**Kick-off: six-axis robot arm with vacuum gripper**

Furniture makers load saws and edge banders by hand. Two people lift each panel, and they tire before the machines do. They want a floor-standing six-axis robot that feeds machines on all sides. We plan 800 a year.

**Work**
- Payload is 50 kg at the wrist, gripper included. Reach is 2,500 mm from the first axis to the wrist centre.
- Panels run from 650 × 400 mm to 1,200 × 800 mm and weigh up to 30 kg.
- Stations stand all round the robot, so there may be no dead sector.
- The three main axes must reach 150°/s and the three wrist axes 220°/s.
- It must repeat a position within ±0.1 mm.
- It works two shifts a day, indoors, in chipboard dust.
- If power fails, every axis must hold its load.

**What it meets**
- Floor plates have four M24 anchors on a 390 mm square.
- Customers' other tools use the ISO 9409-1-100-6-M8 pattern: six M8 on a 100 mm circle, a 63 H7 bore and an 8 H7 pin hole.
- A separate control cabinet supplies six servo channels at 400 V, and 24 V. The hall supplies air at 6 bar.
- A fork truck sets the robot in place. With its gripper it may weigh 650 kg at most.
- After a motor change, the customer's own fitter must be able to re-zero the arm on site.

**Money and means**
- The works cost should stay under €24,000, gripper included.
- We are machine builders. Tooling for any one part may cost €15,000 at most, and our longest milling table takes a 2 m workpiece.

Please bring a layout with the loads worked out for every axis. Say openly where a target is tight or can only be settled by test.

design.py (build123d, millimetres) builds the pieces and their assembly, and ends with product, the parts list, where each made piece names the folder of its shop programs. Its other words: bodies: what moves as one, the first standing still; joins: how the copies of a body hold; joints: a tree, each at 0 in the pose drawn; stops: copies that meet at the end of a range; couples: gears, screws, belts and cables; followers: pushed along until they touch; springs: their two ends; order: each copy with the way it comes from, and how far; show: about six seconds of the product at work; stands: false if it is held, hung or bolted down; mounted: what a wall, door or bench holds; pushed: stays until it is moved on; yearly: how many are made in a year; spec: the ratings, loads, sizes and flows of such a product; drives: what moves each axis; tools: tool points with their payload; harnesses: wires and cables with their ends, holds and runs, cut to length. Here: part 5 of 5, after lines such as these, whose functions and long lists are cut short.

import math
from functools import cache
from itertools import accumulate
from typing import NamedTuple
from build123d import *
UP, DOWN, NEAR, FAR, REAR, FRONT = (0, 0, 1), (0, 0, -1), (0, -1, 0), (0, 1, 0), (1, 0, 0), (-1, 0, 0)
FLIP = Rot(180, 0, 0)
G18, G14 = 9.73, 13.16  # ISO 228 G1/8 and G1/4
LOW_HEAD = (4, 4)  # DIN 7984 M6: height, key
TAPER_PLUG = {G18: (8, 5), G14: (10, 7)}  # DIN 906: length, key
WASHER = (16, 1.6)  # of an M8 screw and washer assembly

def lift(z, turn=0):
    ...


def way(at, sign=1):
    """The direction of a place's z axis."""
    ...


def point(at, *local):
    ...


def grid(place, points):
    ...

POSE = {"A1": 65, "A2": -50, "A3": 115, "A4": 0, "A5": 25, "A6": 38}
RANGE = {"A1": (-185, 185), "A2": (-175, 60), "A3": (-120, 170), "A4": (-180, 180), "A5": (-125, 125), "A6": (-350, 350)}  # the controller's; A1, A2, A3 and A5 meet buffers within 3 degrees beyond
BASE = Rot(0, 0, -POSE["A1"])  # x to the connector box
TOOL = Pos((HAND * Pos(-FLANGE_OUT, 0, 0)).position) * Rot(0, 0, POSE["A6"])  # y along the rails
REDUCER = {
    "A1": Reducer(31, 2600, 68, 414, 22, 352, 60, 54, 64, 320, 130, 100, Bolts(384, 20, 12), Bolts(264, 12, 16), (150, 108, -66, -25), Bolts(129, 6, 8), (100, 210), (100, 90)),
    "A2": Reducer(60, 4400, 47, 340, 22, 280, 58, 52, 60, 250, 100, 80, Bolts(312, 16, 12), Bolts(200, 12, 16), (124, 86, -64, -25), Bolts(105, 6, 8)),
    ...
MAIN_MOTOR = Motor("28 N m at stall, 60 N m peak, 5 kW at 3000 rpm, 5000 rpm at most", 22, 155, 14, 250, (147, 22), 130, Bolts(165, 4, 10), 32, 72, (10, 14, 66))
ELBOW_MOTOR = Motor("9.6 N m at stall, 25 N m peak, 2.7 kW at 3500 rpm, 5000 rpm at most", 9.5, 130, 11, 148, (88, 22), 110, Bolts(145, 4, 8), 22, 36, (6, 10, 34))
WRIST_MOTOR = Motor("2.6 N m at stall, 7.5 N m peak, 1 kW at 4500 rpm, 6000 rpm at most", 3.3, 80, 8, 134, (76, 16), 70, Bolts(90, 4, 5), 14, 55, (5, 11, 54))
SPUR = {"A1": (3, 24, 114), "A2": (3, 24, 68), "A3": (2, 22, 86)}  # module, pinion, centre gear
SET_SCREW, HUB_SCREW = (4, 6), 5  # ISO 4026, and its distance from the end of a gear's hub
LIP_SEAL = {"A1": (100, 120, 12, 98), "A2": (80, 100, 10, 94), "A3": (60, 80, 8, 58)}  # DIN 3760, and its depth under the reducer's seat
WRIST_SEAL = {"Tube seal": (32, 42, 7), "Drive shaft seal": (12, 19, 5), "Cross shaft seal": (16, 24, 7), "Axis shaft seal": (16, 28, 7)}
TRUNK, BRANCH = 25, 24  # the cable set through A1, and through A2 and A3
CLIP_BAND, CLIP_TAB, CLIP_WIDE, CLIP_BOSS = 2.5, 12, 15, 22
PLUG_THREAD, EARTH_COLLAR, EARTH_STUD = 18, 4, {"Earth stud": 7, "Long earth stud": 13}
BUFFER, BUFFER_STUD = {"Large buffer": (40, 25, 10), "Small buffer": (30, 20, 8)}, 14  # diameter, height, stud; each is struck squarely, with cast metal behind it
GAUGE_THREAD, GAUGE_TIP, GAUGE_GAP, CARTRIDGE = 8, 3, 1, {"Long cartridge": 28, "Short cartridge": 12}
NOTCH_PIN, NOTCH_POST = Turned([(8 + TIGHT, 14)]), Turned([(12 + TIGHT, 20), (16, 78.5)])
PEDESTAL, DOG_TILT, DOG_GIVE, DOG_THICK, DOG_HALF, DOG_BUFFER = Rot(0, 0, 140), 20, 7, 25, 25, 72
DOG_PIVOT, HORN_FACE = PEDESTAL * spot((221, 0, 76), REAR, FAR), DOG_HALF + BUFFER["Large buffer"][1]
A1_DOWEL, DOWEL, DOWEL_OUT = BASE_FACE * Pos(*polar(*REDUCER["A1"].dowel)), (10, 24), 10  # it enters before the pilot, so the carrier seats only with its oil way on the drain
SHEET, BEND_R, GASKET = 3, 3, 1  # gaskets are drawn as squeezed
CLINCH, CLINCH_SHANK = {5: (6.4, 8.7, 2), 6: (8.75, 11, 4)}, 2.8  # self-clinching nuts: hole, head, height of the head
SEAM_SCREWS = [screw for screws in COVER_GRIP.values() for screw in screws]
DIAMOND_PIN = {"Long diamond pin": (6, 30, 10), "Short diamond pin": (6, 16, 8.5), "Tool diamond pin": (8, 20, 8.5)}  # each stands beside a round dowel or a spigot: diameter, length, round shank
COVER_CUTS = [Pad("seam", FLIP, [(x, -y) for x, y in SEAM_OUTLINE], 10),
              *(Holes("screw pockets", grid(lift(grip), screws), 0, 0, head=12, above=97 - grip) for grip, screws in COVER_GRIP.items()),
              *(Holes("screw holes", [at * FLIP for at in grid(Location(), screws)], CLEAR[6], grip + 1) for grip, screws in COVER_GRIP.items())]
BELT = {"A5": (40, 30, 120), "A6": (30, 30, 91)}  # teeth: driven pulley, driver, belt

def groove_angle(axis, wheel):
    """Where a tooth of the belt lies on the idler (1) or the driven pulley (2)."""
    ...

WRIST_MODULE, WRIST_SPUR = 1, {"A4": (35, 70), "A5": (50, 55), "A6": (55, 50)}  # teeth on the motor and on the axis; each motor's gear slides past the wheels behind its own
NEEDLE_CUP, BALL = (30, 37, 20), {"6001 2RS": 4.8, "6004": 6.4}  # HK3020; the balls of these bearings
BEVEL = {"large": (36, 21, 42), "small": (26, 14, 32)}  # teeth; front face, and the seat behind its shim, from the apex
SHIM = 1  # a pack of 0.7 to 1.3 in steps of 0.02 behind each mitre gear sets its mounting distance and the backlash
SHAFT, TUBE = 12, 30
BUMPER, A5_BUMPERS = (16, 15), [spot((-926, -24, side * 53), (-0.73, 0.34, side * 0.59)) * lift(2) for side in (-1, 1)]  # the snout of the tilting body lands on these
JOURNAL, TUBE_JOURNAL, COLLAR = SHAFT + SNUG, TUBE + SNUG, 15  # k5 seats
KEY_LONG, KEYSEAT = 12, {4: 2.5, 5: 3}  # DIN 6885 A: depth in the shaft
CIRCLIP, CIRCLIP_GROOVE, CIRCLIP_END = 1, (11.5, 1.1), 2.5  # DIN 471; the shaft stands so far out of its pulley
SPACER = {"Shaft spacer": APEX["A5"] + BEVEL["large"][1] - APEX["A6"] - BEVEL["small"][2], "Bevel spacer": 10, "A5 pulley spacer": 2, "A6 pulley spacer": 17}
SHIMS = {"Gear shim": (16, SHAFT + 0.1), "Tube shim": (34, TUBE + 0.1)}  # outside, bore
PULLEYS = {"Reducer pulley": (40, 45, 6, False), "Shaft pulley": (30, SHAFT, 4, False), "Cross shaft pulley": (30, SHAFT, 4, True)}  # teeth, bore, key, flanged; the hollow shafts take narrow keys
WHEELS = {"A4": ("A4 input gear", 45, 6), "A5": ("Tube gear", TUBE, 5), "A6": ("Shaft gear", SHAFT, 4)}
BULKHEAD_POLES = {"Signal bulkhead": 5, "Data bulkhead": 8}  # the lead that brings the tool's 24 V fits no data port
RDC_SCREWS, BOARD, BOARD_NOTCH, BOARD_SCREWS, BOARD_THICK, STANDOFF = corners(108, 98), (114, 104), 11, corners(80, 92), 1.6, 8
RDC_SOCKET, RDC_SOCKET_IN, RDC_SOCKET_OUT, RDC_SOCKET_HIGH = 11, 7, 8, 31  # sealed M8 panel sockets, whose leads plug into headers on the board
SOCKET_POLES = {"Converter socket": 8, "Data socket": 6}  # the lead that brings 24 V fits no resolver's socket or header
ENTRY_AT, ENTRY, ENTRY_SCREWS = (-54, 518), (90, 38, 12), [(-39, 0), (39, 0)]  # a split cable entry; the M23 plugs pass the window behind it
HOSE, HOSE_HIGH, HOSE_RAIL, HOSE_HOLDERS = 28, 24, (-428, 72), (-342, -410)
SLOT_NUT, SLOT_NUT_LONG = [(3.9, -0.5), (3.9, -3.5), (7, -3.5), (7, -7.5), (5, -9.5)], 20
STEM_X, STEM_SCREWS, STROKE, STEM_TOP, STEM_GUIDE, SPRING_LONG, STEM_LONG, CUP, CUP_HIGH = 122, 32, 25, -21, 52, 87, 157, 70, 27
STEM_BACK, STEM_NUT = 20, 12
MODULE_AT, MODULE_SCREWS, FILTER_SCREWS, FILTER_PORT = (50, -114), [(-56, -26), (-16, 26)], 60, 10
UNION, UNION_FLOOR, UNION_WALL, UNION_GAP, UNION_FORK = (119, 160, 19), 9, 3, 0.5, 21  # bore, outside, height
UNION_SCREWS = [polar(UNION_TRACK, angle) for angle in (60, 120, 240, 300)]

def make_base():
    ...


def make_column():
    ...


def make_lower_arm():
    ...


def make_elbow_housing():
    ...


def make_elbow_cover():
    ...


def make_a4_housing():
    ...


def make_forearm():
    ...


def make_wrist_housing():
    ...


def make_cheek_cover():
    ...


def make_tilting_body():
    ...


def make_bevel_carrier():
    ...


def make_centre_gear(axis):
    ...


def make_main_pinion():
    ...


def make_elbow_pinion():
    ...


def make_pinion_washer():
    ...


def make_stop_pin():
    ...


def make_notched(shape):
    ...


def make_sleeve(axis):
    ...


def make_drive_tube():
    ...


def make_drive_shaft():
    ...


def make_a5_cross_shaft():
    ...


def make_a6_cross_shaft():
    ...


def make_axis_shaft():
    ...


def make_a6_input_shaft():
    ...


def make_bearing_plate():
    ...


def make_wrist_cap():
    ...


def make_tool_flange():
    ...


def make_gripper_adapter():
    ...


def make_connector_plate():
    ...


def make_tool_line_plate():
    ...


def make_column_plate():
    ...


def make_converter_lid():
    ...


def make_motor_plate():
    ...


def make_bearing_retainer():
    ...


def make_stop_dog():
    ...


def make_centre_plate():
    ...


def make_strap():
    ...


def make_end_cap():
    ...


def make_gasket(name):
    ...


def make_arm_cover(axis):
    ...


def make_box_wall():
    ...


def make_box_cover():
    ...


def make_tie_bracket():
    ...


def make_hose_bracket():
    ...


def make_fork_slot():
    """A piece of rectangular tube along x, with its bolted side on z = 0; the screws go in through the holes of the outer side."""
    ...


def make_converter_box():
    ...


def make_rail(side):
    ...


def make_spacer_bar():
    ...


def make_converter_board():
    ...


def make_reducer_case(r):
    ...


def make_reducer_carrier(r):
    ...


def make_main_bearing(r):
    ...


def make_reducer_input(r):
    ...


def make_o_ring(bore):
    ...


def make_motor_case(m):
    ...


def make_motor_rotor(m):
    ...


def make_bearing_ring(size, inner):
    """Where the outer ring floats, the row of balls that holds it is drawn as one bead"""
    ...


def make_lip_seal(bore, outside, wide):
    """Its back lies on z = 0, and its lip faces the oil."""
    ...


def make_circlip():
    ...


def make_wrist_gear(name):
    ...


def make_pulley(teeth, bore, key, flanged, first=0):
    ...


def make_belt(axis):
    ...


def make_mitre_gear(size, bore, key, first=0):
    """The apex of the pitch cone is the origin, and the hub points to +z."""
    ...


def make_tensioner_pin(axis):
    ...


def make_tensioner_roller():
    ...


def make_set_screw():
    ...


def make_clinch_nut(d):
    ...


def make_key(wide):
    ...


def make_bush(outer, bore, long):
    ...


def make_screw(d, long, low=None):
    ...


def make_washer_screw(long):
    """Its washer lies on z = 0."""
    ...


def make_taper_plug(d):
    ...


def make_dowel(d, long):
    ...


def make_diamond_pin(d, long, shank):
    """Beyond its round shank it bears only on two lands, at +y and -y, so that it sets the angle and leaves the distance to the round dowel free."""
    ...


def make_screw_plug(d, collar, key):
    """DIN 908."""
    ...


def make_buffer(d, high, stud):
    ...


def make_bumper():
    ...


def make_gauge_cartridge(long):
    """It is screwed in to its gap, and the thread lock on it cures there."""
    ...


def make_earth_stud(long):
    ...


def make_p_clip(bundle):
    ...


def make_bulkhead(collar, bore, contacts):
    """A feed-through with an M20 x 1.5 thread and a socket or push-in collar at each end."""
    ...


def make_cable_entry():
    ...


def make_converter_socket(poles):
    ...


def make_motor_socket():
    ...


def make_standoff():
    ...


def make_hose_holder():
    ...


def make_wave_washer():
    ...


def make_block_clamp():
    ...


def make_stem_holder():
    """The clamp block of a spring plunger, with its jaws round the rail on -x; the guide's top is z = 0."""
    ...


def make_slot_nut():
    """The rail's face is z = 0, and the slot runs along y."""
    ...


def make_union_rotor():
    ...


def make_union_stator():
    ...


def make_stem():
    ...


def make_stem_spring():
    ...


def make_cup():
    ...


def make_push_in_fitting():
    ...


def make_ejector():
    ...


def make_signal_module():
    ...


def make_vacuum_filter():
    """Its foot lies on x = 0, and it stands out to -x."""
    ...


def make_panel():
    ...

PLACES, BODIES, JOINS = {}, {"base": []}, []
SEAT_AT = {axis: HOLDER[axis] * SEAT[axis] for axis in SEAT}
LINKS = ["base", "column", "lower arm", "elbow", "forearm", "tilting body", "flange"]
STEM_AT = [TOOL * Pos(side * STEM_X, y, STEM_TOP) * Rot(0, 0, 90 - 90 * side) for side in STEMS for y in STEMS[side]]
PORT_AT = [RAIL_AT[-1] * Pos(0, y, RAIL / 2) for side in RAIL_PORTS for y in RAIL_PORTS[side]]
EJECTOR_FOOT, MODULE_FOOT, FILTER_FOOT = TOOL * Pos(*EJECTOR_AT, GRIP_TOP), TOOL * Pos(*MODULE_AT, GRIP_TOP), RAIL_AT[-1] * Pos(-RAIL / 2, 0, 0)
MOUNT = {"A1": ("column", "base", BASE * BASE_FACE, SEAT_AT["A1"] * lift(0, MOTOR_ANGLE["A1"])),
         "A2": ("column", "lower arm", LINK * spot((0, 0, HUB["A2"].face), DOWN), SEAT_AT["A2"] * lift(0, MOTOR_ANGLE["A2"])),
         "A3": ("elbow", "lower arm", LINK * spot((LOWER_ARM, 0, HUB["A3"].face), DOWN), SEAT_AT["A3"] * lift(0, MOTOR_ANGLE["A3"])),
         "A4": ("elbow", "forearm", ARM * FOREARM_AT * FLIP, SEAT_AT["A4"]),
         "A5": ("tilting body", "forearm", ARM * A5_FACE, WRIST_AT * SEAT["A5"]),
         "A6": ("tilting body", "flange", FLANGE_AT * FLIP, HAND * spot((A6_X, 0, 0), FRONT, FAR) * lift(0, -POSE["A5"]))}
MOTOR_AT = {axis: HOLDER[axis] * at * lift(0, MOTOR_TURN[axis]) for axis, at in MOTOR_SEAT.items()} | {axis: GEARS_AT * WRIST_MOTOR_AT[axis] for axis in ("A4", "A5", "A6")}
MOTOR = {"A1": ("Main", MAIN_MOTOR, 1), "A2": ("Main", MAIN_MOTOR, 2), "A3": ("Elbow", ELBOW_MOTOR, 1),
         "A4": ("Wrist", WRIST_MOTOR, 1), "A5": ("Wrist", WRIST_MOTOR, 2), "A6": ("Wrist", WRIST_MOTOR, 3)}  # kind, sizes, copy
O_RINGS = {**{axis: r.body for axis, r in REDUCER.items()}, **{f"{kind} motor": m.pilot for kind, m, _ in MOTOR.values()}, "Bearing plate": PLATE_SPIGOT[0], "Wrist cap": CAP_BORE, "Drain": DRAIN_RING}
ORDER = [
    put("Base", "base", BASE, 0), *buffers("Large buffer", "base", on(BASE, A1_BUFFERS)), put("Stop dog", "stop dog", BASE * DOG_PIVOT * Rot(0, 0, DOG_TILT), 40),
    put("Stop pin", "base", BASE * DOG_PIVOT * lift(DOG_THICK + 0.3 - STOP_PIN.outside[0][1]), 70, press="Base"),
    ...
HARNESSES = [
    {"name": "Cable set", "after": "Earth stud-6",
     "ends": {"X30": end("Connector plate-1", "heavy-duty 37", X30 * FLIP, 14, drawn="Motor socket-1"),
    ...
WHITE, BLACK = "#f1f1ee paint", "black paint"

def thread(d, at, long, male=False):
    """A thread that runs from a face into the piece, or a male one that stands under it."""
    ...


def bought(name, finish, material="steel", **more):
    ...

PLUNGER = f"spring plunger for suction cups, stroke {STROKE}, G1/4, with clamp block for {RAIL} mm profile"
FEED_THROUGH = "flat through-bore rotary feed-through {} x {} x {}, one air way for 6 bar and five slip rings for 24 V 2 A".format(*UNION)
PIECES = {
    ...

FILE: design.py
    "Low head screw": bought("low head socket screw DIN 7984 M6x16", "blackened steel", threads=[thread(6, Location(), 16, True)]),
    "Set screw": {"bought": "ISO4026 M{}x{}".format(*SET_SCREW)},
    "Circlip": bought("shaft circlip DIN 471 {} x {}, groove {} x {}".format(SHAFT, CIRCLIP, *CIRCLIP_GROOVE), "blackened steel", "spring steel", flexible=True),
    **{f"Washer screw M8x{long}": bought(f"socket cap screw M8x{long} 10.9 with captive hardened washer, ISO 10644", "blackened steel", threads=[thread(8, Location(), long - WASHER[1], True)]) for long in (25, 30)},
    **{f"{size} taper plug": bought(f"taper screw plug DIN906 R1/{inch}, steel, hexagon socket {TAPER_PLUG[d][1]}", "zinc steel", threads=[thread(d, Location(), TAPER_PLUG[d][0], True)])
       for size, inch, d in (("Small", 8, G18), ("Large", 4, G14))},
    **{name: bought(f"self-clinching nut M{d} for {SHEET} mm sheet", "zinc steel", threads=[thread(d, lift(CLINCH[d][2]), CLINCH[d][2] + CLINCH_SHANK)]) for name, d in (("Clinch nut", 5), ("Clinch nut M6", 6))},
    **{f"Key {wide}": bought(f"parallel key DIN 6885 A {wide} x {wide} x {KEY_LONG}", "steel") for wide in KEYSEAT},
    **{name: bought(f"distance ring {SHAFT} x {COLLAR} x {long:.3g}", "steel") for name, long in SPACER.items()},
    **{name: bought(f"pack of shim rings {bore:.0f} x {outer}, chosen to suit", "steel", "spring steel") for name, (outer, bore) in SHIMS.items()},
    "Oil plug": bought("screw plug DIN 908 M18 x 1.5 with sealing ring", WHITE, threads=[thread(PLUG_THREAD, Location(), 9, True)]),
    "Test plug": bought("screw plug DIN 908 G1/8 with sealing ring", WHITE, threads=[thread(G18, Location(), 9, True)]),
    **{name: bought(f"mastering gauge cartridge M8 x {long}, with spring plunger, cap and pre-applied thread lock DIN 267-27", "steel", threads=[thread(GAUGE_THREAD, Location(), long, True)]) for name, long in CARTRIDGE.items()},
    **{name: bought(f"earth stud M5 x {long} with serrated collar, lock washer and nut", "brass", "brass", threads=[thread(5, Location(), long, True)]) for name, long in EARTH_STUD.items()},
    **{name: bought(f"polyurethane stop buffer {d} x {high} on a steel disc with M{stud} stud", "black rubber", "TPU", threads=[thread(stud, Location(), BUFFER_STUD, True)])
       for name, (d, high, stud) in BUFFER.items()},
    "Bumper": bought("polyurethane press-in bumper {} x {}".format(*BUMPER), "black rubber", "TPU"),
    **{f"{name} clip": bought(f"cushioned P-clip DIN 3016, {bore} x {CLIP_WIDE}", "zinc steel", grams=grams)
       for name, bore, grams in (("Trunk", TRUNK, 19), ("Branch", BRANCH, 18))},
    **{name: bought(f"panel feed-through connector M12, {poles} poles, M20 x 1.5", "nickel", "brass", threads=[thread(20, Location(), 14, True)]) for name, poles in BULKHEAD_POLES.items()},
    "Air bulkhead": bought("push-in bulkhead fitting for 6 mm hose, M20 x 1.5", "brass", "brass", threads=[thread(20, Location(), 14, True)]),
    "Motor socket": bought("modular heavy-duty connector, size 16 B bulkhead housing with gasket, 36 pins and a leading earth contact, 500 V 25 A", "grey paint", "aluminium", grams=320),
    "Standoff": bought(f"hexagon standoff M3 x {STANDOFF}, male-female", "brass", "brass", threads=[thread(3, Location(), 5, True), thread(3, lift(STANDOFF), 6)]),
    "Cable entry": bought("split cable entry frame {} x {} with sealing grommets for 9 leads, IP65".format(*ENTRY), "black plastic", "PA6"),
    **{name: bought(f"screened panel socket M8, {poles} poles, with leads, front mount M11 x 1 with O-ring, IP67", "nickel", "brass", threads=[thread(RDC_SOCKET, Location(), RDC_SOCKET_IN, True)])
       for name, poles in SOCKET_POLES.items()},
    "Hose holder": bought(f"conduit clamp {HOSE} with foot", "black plastic", "PA6"),
    "Block clamp": bought(f"split block clamp for conduit {HOSE}", "white plastic", "PA6"),
    "Slot nut": bought("slot nut M6 for 8 mm T-slots, with spring ball", "zinc steel", threads=[thread(6, lift(SLOT_NUT[0][1]), SLOT_NUT[0][1] - SLOT_NUT[-1][1])]),
    "Feed-through rotor": bought(FEED_THROUGH, "steel", threads=[thread(4, at, UNION_FLOOR - 2) for at in grid(FLIP, UNION_SCREWS)]),
    "Feed-through stator": bought(FEED_THROUGH, "steel"),
    "Plunger guide": bought(PLUNGER, "black plastic", "aluminium"),
    "Plunger stem": bought(PLUNGER, "steel", threads=[thread(G18, lift(STEM_NUT), 8), thread(G14, lift(-STEM_LONG) * FLIP, 11)]),
    "Plunger spring": bought(PLUNGER, "steel", "spring steel"),
    "Suction cup": bought(f"flat suction cup {CUP}, nitrile, with G1/4 nipple and check valve", "dark grey plastic", "rubber NBR", grams=45, threads=[thread(G14, FLIP, 9, True)]),
    "Push-in fitting": bought("push-in fitting G1/8 for 6 mm hose", "nickel", "brass", threads=[thread(G18, Location(), 6, True)]),
    "Ejector": bought("compact vacuum ejector with 24 V valves and vacuum switch", "aluminium", "aluminium", grams=560),
    "Signal module": bought("valve and sensor distribution module 24 V, M12", "black plastic", "PA6", grams=240),
    "Vacuum filter": bought(f"vacuum filter with {FILTER_PORT} mm plug-in port and O-ring", "black plastic", "PA6", grams=160),
    "Panel": bought("coated furniture panel, the work that the cups hold", "dark grey paint", "plywood", prop=True),
}

# ---- Motion ----
SPEED = {"A1": 175, "A2": 165, "A3": 170, "A4": 250, "A5": 250, "A6": 360}
TORQUE = {"A1": (2400, 6000), "A2": (4000, 8000), "A3": (1300, 2900), "A4": (210, 520), "A5": (205, 500), "A6": (120, 245)}  # rated: at most the lesser of the reducer and 0.85 of motor times ratio; peak
AXIS_WAY = {"A1": UP, "A2": NEAR, "A3": NEAR, "A4": way(SEAT_AT["A4"]), "A5": NEAR, "A6": UP}


def hinge(name, parent, at):
    return {"name": name, "type": "hinge", "on": parent, "moves": name, "at": point(at), "axis": way(at)}


JOINTS = [*({"name": axis, "type": "hinge", "on": LINKS[k], "moves": LINKS[k + 1], "at": point(SEAT_AT[axis]), "axis": AXIS_WAY[axis],
             "range": [end - POSE[axis] for end in RANGE[axis]]} for k, axis in enumerate(POSE)),
          *(hinge(f"{axis} input", "forearm" if axis == "A5" else MOUNT[axis][0], SEAT_AT[axis]) for axis in POSE),
          *(hinge(f"{axis} rotor", "column" if kind == "Main" else "elbow", MOTOR_AT[axis]) for axis, (kind, _, _) in MOTOR.items()),
          *(hinge(body, parent, PLACES[shaft][0]) for body, parent, shaft in (
              ("drive tube", "forearm", "Drive tube"), ("drive shaft", "forearm", "Drive shaft"), ("A5 cross shaft", "forearm", "A5 cross shaft"),
              ("A6 cross shaft", "forearm", "A6 cross shaft"), ("axis shaft", "tilting body", "Axis shaft"),
              ("A5 roller", "forearm", "A5 tensioner roller"), ("A6 roller", "forearm", "A6 tensioner roller"))),
          hinge("stop dog", "base", BASE * DOG_PIVOT) | {"range": [-2 * DOG_TILT, 0]},
          *({"name": f"plunger {k + 1}", "type": "slide", "on": "flange", "moves": f"plunger {k + 1}", "at": point(at), "axis": UP, "range": [0, STROKE]} for k, at in enumerate(STEM_AT))]


def geared(follows, drive, ratio, *between, **more):
    return {"follows": follows, "drive": drive, "ratio": ratio, "between": list(between), **more}


def belted(follows, drive, *between, by):
    return {"follows": follows, "drive": drive, "between": list(between), "belt": by}


COUPLES = [*(geared(f"{axis} input", axis, sign * REDUCER[axis].ratio, f"{axis} reducer input-1", f"{axis} reducer {'case' if axis == 'A5' else 'carrier'}-1", unit=True)
             for axis, sign in zip(POSE, (-1, 1, -1, -1, 1, 1))),
           *(geared(f"{axis} rotor", f"{axis} input", -SPUR[axis][2] / SPUR[axis][1], f"{MOTOR[axis][0]} pinion-{MOTOR[axis][2]}", f"{axis} centre gear-1") for axis in SPUR),
           *(geared(f"{axis} rotor", shaft, -WRIST_SPUR[axis][1] / WRIST_SPUR[axis][0], f"{axis} motor gear-1", f"{WHEELS[axis][0]}-1")
             for axis, shaft in zip(WRIST_SPUR, ("A4 input", "drive tube", "drive shaft"))),
           belted("A5 cross shaft", "A5 input", "Cross shaft pulley-1", "Reducer pulley-1", by="A5 belt-1"),
           geared("drive tube", "A5 cross shaft", 1, "Tube mitre gear-1", "Large mitre gear-1"),
           geared("axis shaft", "A6 input", -1, "Small mitre gear-4", "Small mitre gear-3"),
           belted("A6 cross shaft", "axis shaft", "Cross shaft pulley-2", "Shaft pulley-1", by="A6 belt-1"),
           *(belted(f"{axis} roller", f"{axis} cross shaft", f"{axis} tensioner roller-1", f"Cross shaft pulley-{k}", by=f"{axis} belt-1") for k, axis in enumerate(BELT, 1)),
           geared("drive shaft", "A6 cross shaft", 1, "Small mitre gear-1", "Small mitre gear-2")]


def copies(name, piece):
    return [at * piece for at in PLACES[name]]


if __name__ == "__main__":
    assembly = Compound(children=[
        *copies("Base", make_base()),  # Base
        *copies("Stop dog", make_stop_dog()),  # Stop dog
        *copies("Stop pin", make_stop_pin()),  # Stop pin
        *copies("Notch post", make_notched(NOTCH_POST)),  # Notch post
        *copies("Notch pin", make_notched(NOTCH_PIN)),  # Notch pin
        *copies("Column", make_column()),  # Column
        *copies("A1 cable sleeve", make_sleeve("A1")),  # A1 cable sleeve
        *copies("A1 centre gear", make_centre_gear("A1")),  # A1 centre gear
        *copies("Main pinion", make_main_pinion()),  # Main pinion
        *copies("Pinion washer", make_pinion_washer()),  # Pinion washer
        *copies("A2 cable sleeve", make_sleeve("A2")),  # A2 cable sleeve
        *copies("A2 centre gear", make_centre_gear("A2")),  # A2 centre gear
        *copies("Lower arm", make_lower_arm()),  # Lower arm
        *copies("Elbow housing", make_elbow_housing()),  # Elbow housing
        *copies("Tie bracket", make_tie_bracket()),  # Tie bracket
        *copies("A3 cable sleeve", make_sleeve("A3")),  # A3 cable sleeve
        *copies("A3 centre gear", make_centre_gear("A3")),  # A3 centre gear
        *copies("Elbow pinion", make_elbow_pinion()),  # Elbow pinion
        *copies("A4 housing", make_a4_housing()),  # A4 housing
        *copies("Forearm", make_forearm()),  # Forearm
        *copies("Wrist housing", make_wrist_housing()),  # Wrist housing
        *copies("Drive tube", make_drive_tube()),  # Drive tube
        *copies("Drive shaft", make_drive_shaft()),  # Drive shaft
        *copies("Bearing plate", make_bearing_plate()),  # Bearing plate
        *copies("Bearing retainer", make_bearing_retainer()),  # Bearing retainer
        *copies("Bevel carrier", make_bevel_carrier()),  # Bevel carrier

        *copies("Carrier gasket", make_gasket("Carrier gasket")),  # Carrier gasket
        *copies("A5 cross shaft", make_a5_cross_shaft()),  # A5 cross shaft
        *copies("A6 cross shaft", make_a6_cross_shaft()),  # A6 cross shaft
        *copies("Tilting body", make_tilting_body()),  # Tilting body
        *copies("A6 input shaft", make_a6_input_shaft()),  # A6 input shaft
        *copies("Axis shaft", make_axis_shaft()),  # Axis shaft
        *copies("Wrist cap", make_wrist_cap()),  # Wrist cap
        *copies("Tool flange", make_tool_flange()),  # Tool flange
        *copies("Cheek cover", make_cheek_cover()),  # Cheek cover
        *copies("Motor plate", make_motor_plate()),  # Motor plate
        *copies("Box wall", make_box_wall()),  # Box wall
        *copies("Box cover", make_box_cover()),  # Box cover
        *copies("Column plate", make_column_plate()),  # Column plate
        *copies("Converter board", make_converter_board()),  # Converter board
        *copies("Converter box", make_converter_box()),  # Converter box
        *copies("Converter lid", make_converter_lid()),  # Converter lid
        *copies("Connector plate", make_connector_plate()),  # Connector plate
        *copies("Tool line plate", make_tool_line_plate()),  # Tool line plate
        *copies("Plate gasket", make_gasket("Plate gasket")),  # Plate gasket
        *copies("Column gasket", make_gasket("Column gasket")),  # Column gasket
        *copies("Converter gasket", make_gasket("Converter gasket")),  # Converter gasket
        *copies("A2 arm cover", make_arm_cover("A2")),  # A2 arm cover
        *copies("A3 arm cover", make_arm_cover("A3")),  # A3 arm cover
        *copies("Elbow cover", make_elbow_cover()),  # Elbow cover
        *copies("Fork slot", make_fork_slot()),  # Fork slot
        *copies("Hose bracket", make_hose_bracket()),  # Hose bracket
        *copies("Gripper adapter", make_gripper_adapter()),  # Gripper adapter
        *copies("Centre plate", make_centre_plate()),  # Centre plate
        *copies("Feed-through rotor", make_union_rotor()),  # Feed-through rotor
        *copies("Feed-through stator", make_union_stator()),  # Feed-through stator
        *copies("Slot nut", make_slot_nut()),  # Slot nut
        *copies("Spacer bar", make_spacer_bar()),  # Spacer bar
        *copies("Strap", make_strap()),  # Strap
        *copies("Manifold rail", make_rail(-1)),  # Manifold rail
        *copies("Rail", make_rail(1)),  # Rail
        *copies("End gasket", make_gasket("End gasket")),  # End gasket
        *copies("End cap", make_end_cap()),  # End cap
        *copies("Trunk clip", make_p_clip(TRUNK)),  # Trunk clip
        *copies("Branch clip", make_p_clip(BRANCH)),  # Branch clip
        *copies("A1 lip seal", make_lip_seal(*LIP_SEAL["A1"][:3])),  # A1 lip seal
        *copies("A1 reducer case", make_reducer_case(REDUCER["A1"])),  # A1 reducer case
        *copies("A1 reducer carrier", make_reducer_carrier(REDUCER["A1"])),  # A1 reducer carrier
        *copies("A1 main bearing", make_main_bearing(REDUCER["A1"])),  # A1 main bearing
        *copies("A1 reducer input", make_reducer_input(REDUCER["A1"])),  # A1 reducer input
        *copies("A1 O-ring", make_o_ring(O_RINGS["A1"])),  # A1 O-ring
        *copies("Drain O-ring", make_o_ring(O_RINGS["Drain"])),  # Drain O-ring
        *copies("Main motor", make_motor_case(MAIN_MOTOR)),  # Main motor
        *copies("Main motor rotor", make_motor_rotor(MAIN_MOTOR)),  # Main motor rotor
        *copies("Main motor O-ring", make_o_ring(O_RINGS["Main motor"])),  # Main motor O-ring
        *copies("A2 lip seal", make_lip_seal(*LIP_SEAL["A2"][:3])),  # A2 lip seal
        *copies("A2 reducer case", make_reducer_case(REDUCER["A2"])),  # A2 reducer case
        *copies("A2 reducer carrier", make_reducer_carrier(REDUCER["A2"])),  # A2 reducer carrier
        *copies("A2 main bearing", make_main_bearing(REDUCER["A2"])),  # A2 main bearing
        *copies("A2 reducer input", make_reducer_input(REDUCER["A2"])),  # A2 reducer input
        *copies("A2 O-ring", make_o_ring(O_RINGS["A2"])),  # A2 O-ring
        *copies("Oil plug", make_screw_plug(PLUG_THREAD, 23, 8)),  # Oil plug
        *copies("Large buffer", make_buffer(*BUFFER["Large buffer"])),  # Large buffer
        *copies("Small buffer", make_buffer(*BUFFER["Small buffer"])),  # Small buffer
        *copies("Bumper", make_bumper()),  # Bumper
        *copies("Long cartridge", make_gauge_cartridge(CARTRIDGE["Long cartridge"])),  # Long cartridge
        *copies("Short cartridge", make_gauge_cartridge(CARTRIDGE["Short cartridge"])),  # Short cartridge
        *copies("A3 lip seal", make_lip_seal(*LIP_SEAL["A3"][:3])),  # A3 lip seal
        *copies("A3 reducer case", make_reducer_case(REDUCER["A3"])),  # A3 reducer case
        *copies("A3 reducer carrier", make_reducer_carrier(REDUCER["A3"])),  # A3 reducer carrier
        *copies("A3 main bearing", make_main_bearing(REDUCER["A3"])),  # A3 main bearing
        *copies("A3 reducer input", make_reducer_input(REDUCER["A3"])),  # A3 reducer input
        *copies("A3 O-ring", make_o_ring(O_RINGS["A3"])),  # A3 O-ring
        *copies("Elbow motor", make_motor_case(ELBOW_MOTOR)),  # Elbow motor
        *copies("Elbow motor rotor", make_motor_rotor(ELBOW_MOTOR)),  # Elbow motor rotor
        *copies("Elbow motor O-ring", make_o_ring(O_RINGS["Elbow motor"])),  # Elbow motor O-ring
        *copies("Set screw", make_set_screw()),  # Set screw
        *copies("A4 reducer case", make_reducer_case(REDUCER["A4"])),  # A4 reducer case
        *copies("A4 reducer carrier", make_reducer_carrier(REDUCER["A4"])),  # A4 reducer carrier
        *copies("A4 main bearing", make_main_bearing(REDUCER["A4"])),  # A4 main bearing
        *copies("A4 reducer input", make_reducer_input(REDUCER["A4"])),  # A4 reducer input
        *copies("Bearing 6806 inner", make_bearing_ring("6806", True)),  # Bearing 6806 inner
        *copies("Bearing 6806 outer", make_bearing_ring("6806", False)),  # Bearing 6806 outer
        *copies("Bearing 6801 inner", make_bearing_ring("6801", True)),  # Bearing 6801 inner
        *copies("Bearing 6801 outer", make_bearing_ring("6801", False)),  # Bearing 6801 outer
        *copies("Key 5", make_key(5)),  # Key 5
        *copies("Tube mitre gear", make_mitre_gear("large", TUBE, 5, 180 / BEVEL["large"][0])),  # Tube mitre gear
        *copies("Shaft spacer", make_bush(COLLAR, SHAFT + 0.1, SPACER["Shaft spacer"])),  # Shaft spacer
        *copies("Key 4", make_key(4)),  # Key 4
        *copies("Small mitre gear", make_mitre_gear("small", SHAFT, 4)),  # Small mitre gear
        *copies("Dowel 6x16", make_dowel(6, 16)),  # Dowel 6x16
        *copies("Bearing 6001 inner", make_bearing_ring("6001", True)),  # Bearing 6001 inner
        *copies("Bearing 6001 outer", make_bearing_ring("6001", False)),  # Bearing 6001 outer
        *copies("Bearing 6001 2RS inner", make_bearing_ring("6001 2RS", True)),  # Bearing 6001 2RS inner
        *copies("Bearing 6001 2RS outer", make_bearing_ring("6001 2RS", False)),  # Bearing 6001 2RS outer
        *copies("Wave washer", make_wave_washer()),  # Wave washer
        *copies("Gear shim", make_bush(*SHIMS["Gear shim"], SHIM)),  # Gear shim
        *copies("Tube shim", make_bush(*SHIMS["Tube shim"], SHIM)),  # Tube shim
        *copies("A5 pulley spacer", make_bush(COLLAR, SHAFT + 0.1, SPACER["A5 pulley spacer"])),  # A5 pulley spacer
        *copies("Large mitre gear", make_mitre_gear("large", SHAFT, 4)),  # Large mitre gear
        *copies("Cross shaft pulley", make_pulley(*PULLEYS["Cross shaft pulley"])),  # Cross shaft pulley
        *copies("Bevel spacer", make_bush(COLLAR, SHAFT + 0.1, SPACER["Bevel spacer"])),  # Bevel spacer
        *copies("A6 pulley spacer", make_bush(COLLAR, SHAFT + 0.1, SPACER["A6 pulley spacer"])),  # A6 pulley spacer
        *copies("A6 reducer case", make_reducer_case(REDUCER["A6"])),  # A6 reducer case
        *copies("A6 reducer carrier", make_reducer_carrier(REDUCER["A6"])),  # A6 reducer carrier
        *copies("A6 main bearing", make_main_bearing(REDUCER["A6"])),  # A6 main bearing
        *copies("A6 reducer input", make_reducer_input(REDUCER["A6"])),  # A6 reducer input
        *copies("Bearing 6004 inner", make_bearing_ring("6004", True)),  # Bearing 6004 inner
        *copies("Bearing 6004 outer", make_bearing_ring("6004", False)),  # Bearing 6004 outer
        *copies("A5 reducer case", make_reducer_case(REDUCER["A5"])),  # A5 reducer case
        *copies("A5 reducer carrier", make_reducer_carrier(REDUCER["A5"])),  # A5 reducer carrier
        *copies("A5 main bearing", make_main_bearing(REDUCER["A5"])),  # A5 main bearing
        *copies("A5 reducer input", make_reducer_input(REDUCER["A5"])),  # A5 reducer input
        *copies("Reducer pulley", make_pulley(*PULLEYS["Reducer pulley"], groove_angle("A5", 2))),  # Reducer pulley
        *copies("A5 belt", make_belt("A5")),  # A5 belt
        *copies("A5 tensioner pin", make_tensioner_pin("A5")),  # A5 tensioner pin
        *copies("A5 tensioner roller", make_tensioner_roller()),  # A5 tensioner roller
        *copies("Shaft pulley", make_pulley(*PULLEYS["Shaft pulley"], groove_angle("A6", 2) - 90)),  # Shaft pulley
        *copies("A6 belt", make_belt("A6")),  # A6 belt
        *copies("A6 tensioner pin", make_tensioner_pin("A6")),  # A6 tensioner pin
        *copies("A6 tensioner roller", make_tensioner_roller()),  # A6 tensioner roller
        *copies("Test plug", make_screw_plug(G18, 14, 5)),  # Test plug
        *copies("Dowel 6x30", make_dowel(6, 30)),  # Dowel 6x30
        *copies("Long diamond pin", make_diamond_pin(*DIAMOND_PIN["Long diamond pin"])),  # Long diamond pin
        *copies("Short diamond pin", make_diamond_pin(*DIAMOND_PIN["Short diamond pin"])),  # Short diamond pin
        *copies("Wrist motor", make_motor_case(WRIST_MOTOR)),  # Wrist motor
        *copies("Wrist motor rotor", make_motor_rotor(WRIST_MOTOR)),  # Wrist motor rotor
        *copies("A4 motor gear", make_wrist_gear("A4 motor gear")),  # A4 motor gear
        *copies("A5 motor gear", make_wrist_gear("A5 motor gear")),  # A5 motor gear
        *copies("A6 motor gear", make_wrist_gear("A6 motor gear")),  # A6 motor gear
        *copies("A4 input gear", make_wrist_gear("A4 input gear")),  # A4 input gear
        *copies("Tube gear", make_wrist_gear("Tube gear")),  # Tube gear
        *copies("Shaft gear", make_wrist_gear("Shaft gear")),  # Shaft gear
        *copies("A4 O-ring", make_o_ring(O_RINGS["A4"])),  # A4 O-ring
        *copies("A5 O-ring", make_o_ring(O_RINGS["A5"])),  # A5 O-ring
        *copies("A6 O-ring", make_o_ring(O_RINGS["A6"])),  # A6 O-ring
        *copies("Wrist motor O-ring", make_o_ring(O_RINGS["Wrist motor"])),  # Wrist motor O-ring
        *copies("Bearing plate O-ring", make_o_ring(O_RINGS["Bearing plate"])),  # Bearing plate O-ring
        *copies("Wrist cap O-ring", make_o_ring(O_RINGS["Wrist cap"])),  # Wrist cap O-ring
        *copies("Tube seal", make_lip_seal(*WRIST_SEAL["Tube seal"])),  # Tube seal
        *copies("Drive shaft seal", make_lip_seal(*WRIST_SEAL["Drive shaft seal"])),  # Drive shaft seal
        *copies("Cross shaft seal", make_lip_seal(*WRIST_SEAL["Cross shaft seal"])),  # Cross shaft seal
        *copies("Axis shaft seal", make_lip_seal(*WRIST_SEAL["Axis shaft seal"])),  # Axis shaft seal
        *copies("Needle cup", make_bush(NEEDLE_CUP[1], NEEDLE_CUP[0] + 0.03, NEEDLE_CUP[2])),  # Needle cup
        *copies("Circlip", make_circlip()),  # Circlip
        *copies("Small taper plug", make_taper_plug(G18)),  # Small taper plug
        *copies("Large taper plug", make_taper_plug(G14)),  # Large taper plug
        *copies("Signal bulkhead", make_bulkhead(16, 12, True)),  # Signal bulkhead
        *copies("Data bulkhead", make_bulkhead(16, 12, True)),  # Data bulkhead
        *copies("Air bulkhead", make_bulkhead(15, 6, False)),  # Air bulkhead
        *copies("Clinch nut", make_clinch_nut(5)),  # Clinch nut
        *copies("Clinch nut M6", make_clinch_nut(6)),  # Clinch nut M6
        *copies("Cable entry", make_cable_entry()),  # Cable entry
        *copies("Converter socket", make_converter_socket(SOCKET_POLES["Converter socket"])),  # Converter socket
        *copies("Data socket", make_converter_socket(SOCKET_POLES["Data socket"])),  # Data socket
        *copies("Long earth stud", make_earth_stud(EARTH_STUD["Long earth stud"])),  # Long earth stud
        *copies("Earth stud", make_earth_stud(EARTH_STUD["Earth stud"])),  # Earth stud
        *copies("Standoff", make_standoff()),  # Standoff
        *copies("Motor socket", make_motor_socket()),  # Motor socket
        *copies("Hose holder", make_hose_holder()),  # Hose holder
        *copies("Block clamp", make_block_clamp()),  # Block clamp
        *copies("Dowel 10x24", make_dowel(*DOWEL)),  # Dowel 10x24
        *copies("Tool diamond pin", make_diamond_pin(*DIAMOND_PIN["Tool diamond pin"])),  # Tool diamond pin
        *copies("Plunger guide", make_stem_holder()),  # Plunger guide
        *copies("Plunger stem", make_stem()),  # Plunger stem
        *copies("Plunger spring", make_stem_spring()),  # Plunger spring
        *copies("Suction cup", make_cup()),  # Suction cup
        *copies("Push-in fitting", make_push_in_fitting()),  # Push-in fitting
        *copies("Ejector", make_ejector()),  # Ejector
        *copies("Signal module", make_signal_module()),  # Signal module
        *copies("Vacuum filter", make_vacuum_filter()),  # Vacuum filter
        *copies("Panel", make_panel()),  # Panel
        *copies("Screw M3x6", make_screw(3, 6)),  # Screw M3x6
        *copies("Screw M4x10", make_screw(4, 10)),  # Screw M4x10
        *copies("Screw M4x12", make_screw(4, 12)),  # Screw M4x12
        *copies("Screw M4x20", make_screw(4, 20)),  # Screw M4x20
        *copies("Screw M5x12", make_screw(5, 12)),  # Screw M5x12
        *copies("Screw M5x16", make_screw(5, 16)),  # Screw M5x16
        *copies("Screw M5x20", make_screw(5, 20)),  # Screw M5x20
        *copies("Screw M5x40", make_screw(5, 40)),  # Screw M5x40
        *copies("Screw M5x55", make_screw(5, 55)),  # Screw M5x55
        *copies("Screw M6x12", make_screw(6, 12)),  # Screw M6x12
        *copies("Screw M6x16", make_screw(6, 16)),  # Screw M6x16
        *copies("Screw M6x20", make_screw(6, 20)),  # Screw M6x20
        *copies("Screw M6x25", make_screw(6, 25)),  # Screw M6x25
        *copies("Screw M6x30", make_screw(6, 30)),  # Screw M6x30
        *copies("Screw M6x40", make_screw(6, 40)),  # Screw M6x40
        *copies("Screw M6x55", make_screw(6, 55)),  # Screw M6x55
        *copies("Screw M8x20", make_screw(8, 20)),  # Screw M8x20
        *copies("Screw M8x25", make_screw(8, 25)),  # Screw M8x25
        *copies("Screw M8x35", make_screw(8, 35)),  # Screw M8x35
        *copies("Screw M8x40", make_screw(8, 40)),  # Screw M8x40
        *copies("Screw M8x45", make_screw(8, 45)),  # Screw M8x45
        *copies("Screw M10x25", make_screw(10, 25)),  # Screw M10x25
        *copies("Screw M10x30", make_screw(10, 30)),  # Screw M10x30
        *copies("Screw M10x35", make_screw(10, 35)),  # Screw M10x35
        *copies("Screw M12x40", make_screw(12, 40)),  # Screw M12x40
        *copies("Screw M16x30", make_screw(16, 30)),  # Screw M16x30
        *copies("Screw M16x50", make_screw(16, 50)),  # Screw M16x50
        *copies("Screw M16x55", make_screw(16, 55)),  # Screw M16x55
        *copies("Low head screw", make_screw(6, 16, LOW_HEAD)),  # Low head screw
        *copies("Washer screw M8x25", make_washer_screw(25)),  # Washer screw M8x25
        *copies("Washer screw M8x30", make_washer_screw(30)),  # Washer screw M8x30
    ])

product = {
    "name": "Six-axis industrial robot, 50 kg at 2,500 mm, with vacuum gripper",
    "yearly": 800,
    "pieces": PIECES,
    "bodies": BODIES,
    "joins": JOINS,
    "joints": JOINTS,
    "couples": COUPLES,
    "drives": [{"joint": axis, "by": [f"{kind} motor-{copy}", f"{kind} motor rotor-{copy}"], "rated": TORQUE[axis][0], "peak": TORQUE[axis][1], "speed": SPEED[axis], "brake": True}
               | {"A5": {"with": "A4"}, "A6": {"with": "A5"}}.get(axis, {}) for axis, (kind, _, copy) in MOTOR.items()],  # the A6 motor turns with A4 too
    "tools": [{"on": "Tool flange-1", "at": point(TOOL), "payload_kg": 50}],  # the gripper counts toward it
    "stops": [{"joint": f"plunger {k}", "at": end, "between": [f"Plunger stem-{k}", f"Plunger guide-{k}"]} for k in range(1, len(STEM_AT) + 1) for end in (0, STROKE)]
             + [{"joint": "stop dog", "at": end, "between": ["Stop dog-1", f"Large buffer-{k}"]} for k, end in ((1, 0), (2, -2 * DOG_TILT))],
    "followers": [{"joint": "stop dog", "between": ["Stop dog-1", "Column-1"], "pushed": True}],
    "springs": [{"copy": f"Plunger spring-{k + 1}", "from": ["flange", point(at, 0, 0, -STEM_GUIDE)], "to": [f"plunger {k + 1}", point(at, 0, 0, -STEM_GUIDE - SPRING_LONG)]}
                for k, at in enumerate(STEM_AT)],
    "harnesses": HARNESSES,
    "order": ORDER,
    "show": [{"move": {"A2": -18, "A3": -4, "A5": 22}, "seconds": 1},
             {"move": {"A1": -100, "A2": -35, "A3": -25, "A4": 60, "A5": 30, "A6": -90}, "seconds": 1.5},
             {"move": {"A1": -190, "A2": -18, "A3": -4, "A4": 0, "A5": 22, "A6": -180}, "seconds": 1.5},
             {"move": {"A2": 0, "A3": 0, "A5": 0}, "seconds": 0.8},
             {"move": {"A1": -95, "A2": -22, "A3": -4, "A5": 26, "A6": -90}, "seconds": 1.2},
             {"move": {"A1": 0, "A2": 0, "A3": 0, "A5": 0, "A6": 0}, "seconds": 1.2}],
    "stands": False,
    "mounted": ["Base-1"],
    "spec": {"grams": 587000, "mates": [["Tool flange-1", "PCD 100"]],
             "flows": [{"of": "air", "bar": 0.8, "in": point(PORT_AT[0], 0, 0, -10), "out": point(FILTER_FOOT, 3, 0, 0), "bore": 4}]},
}
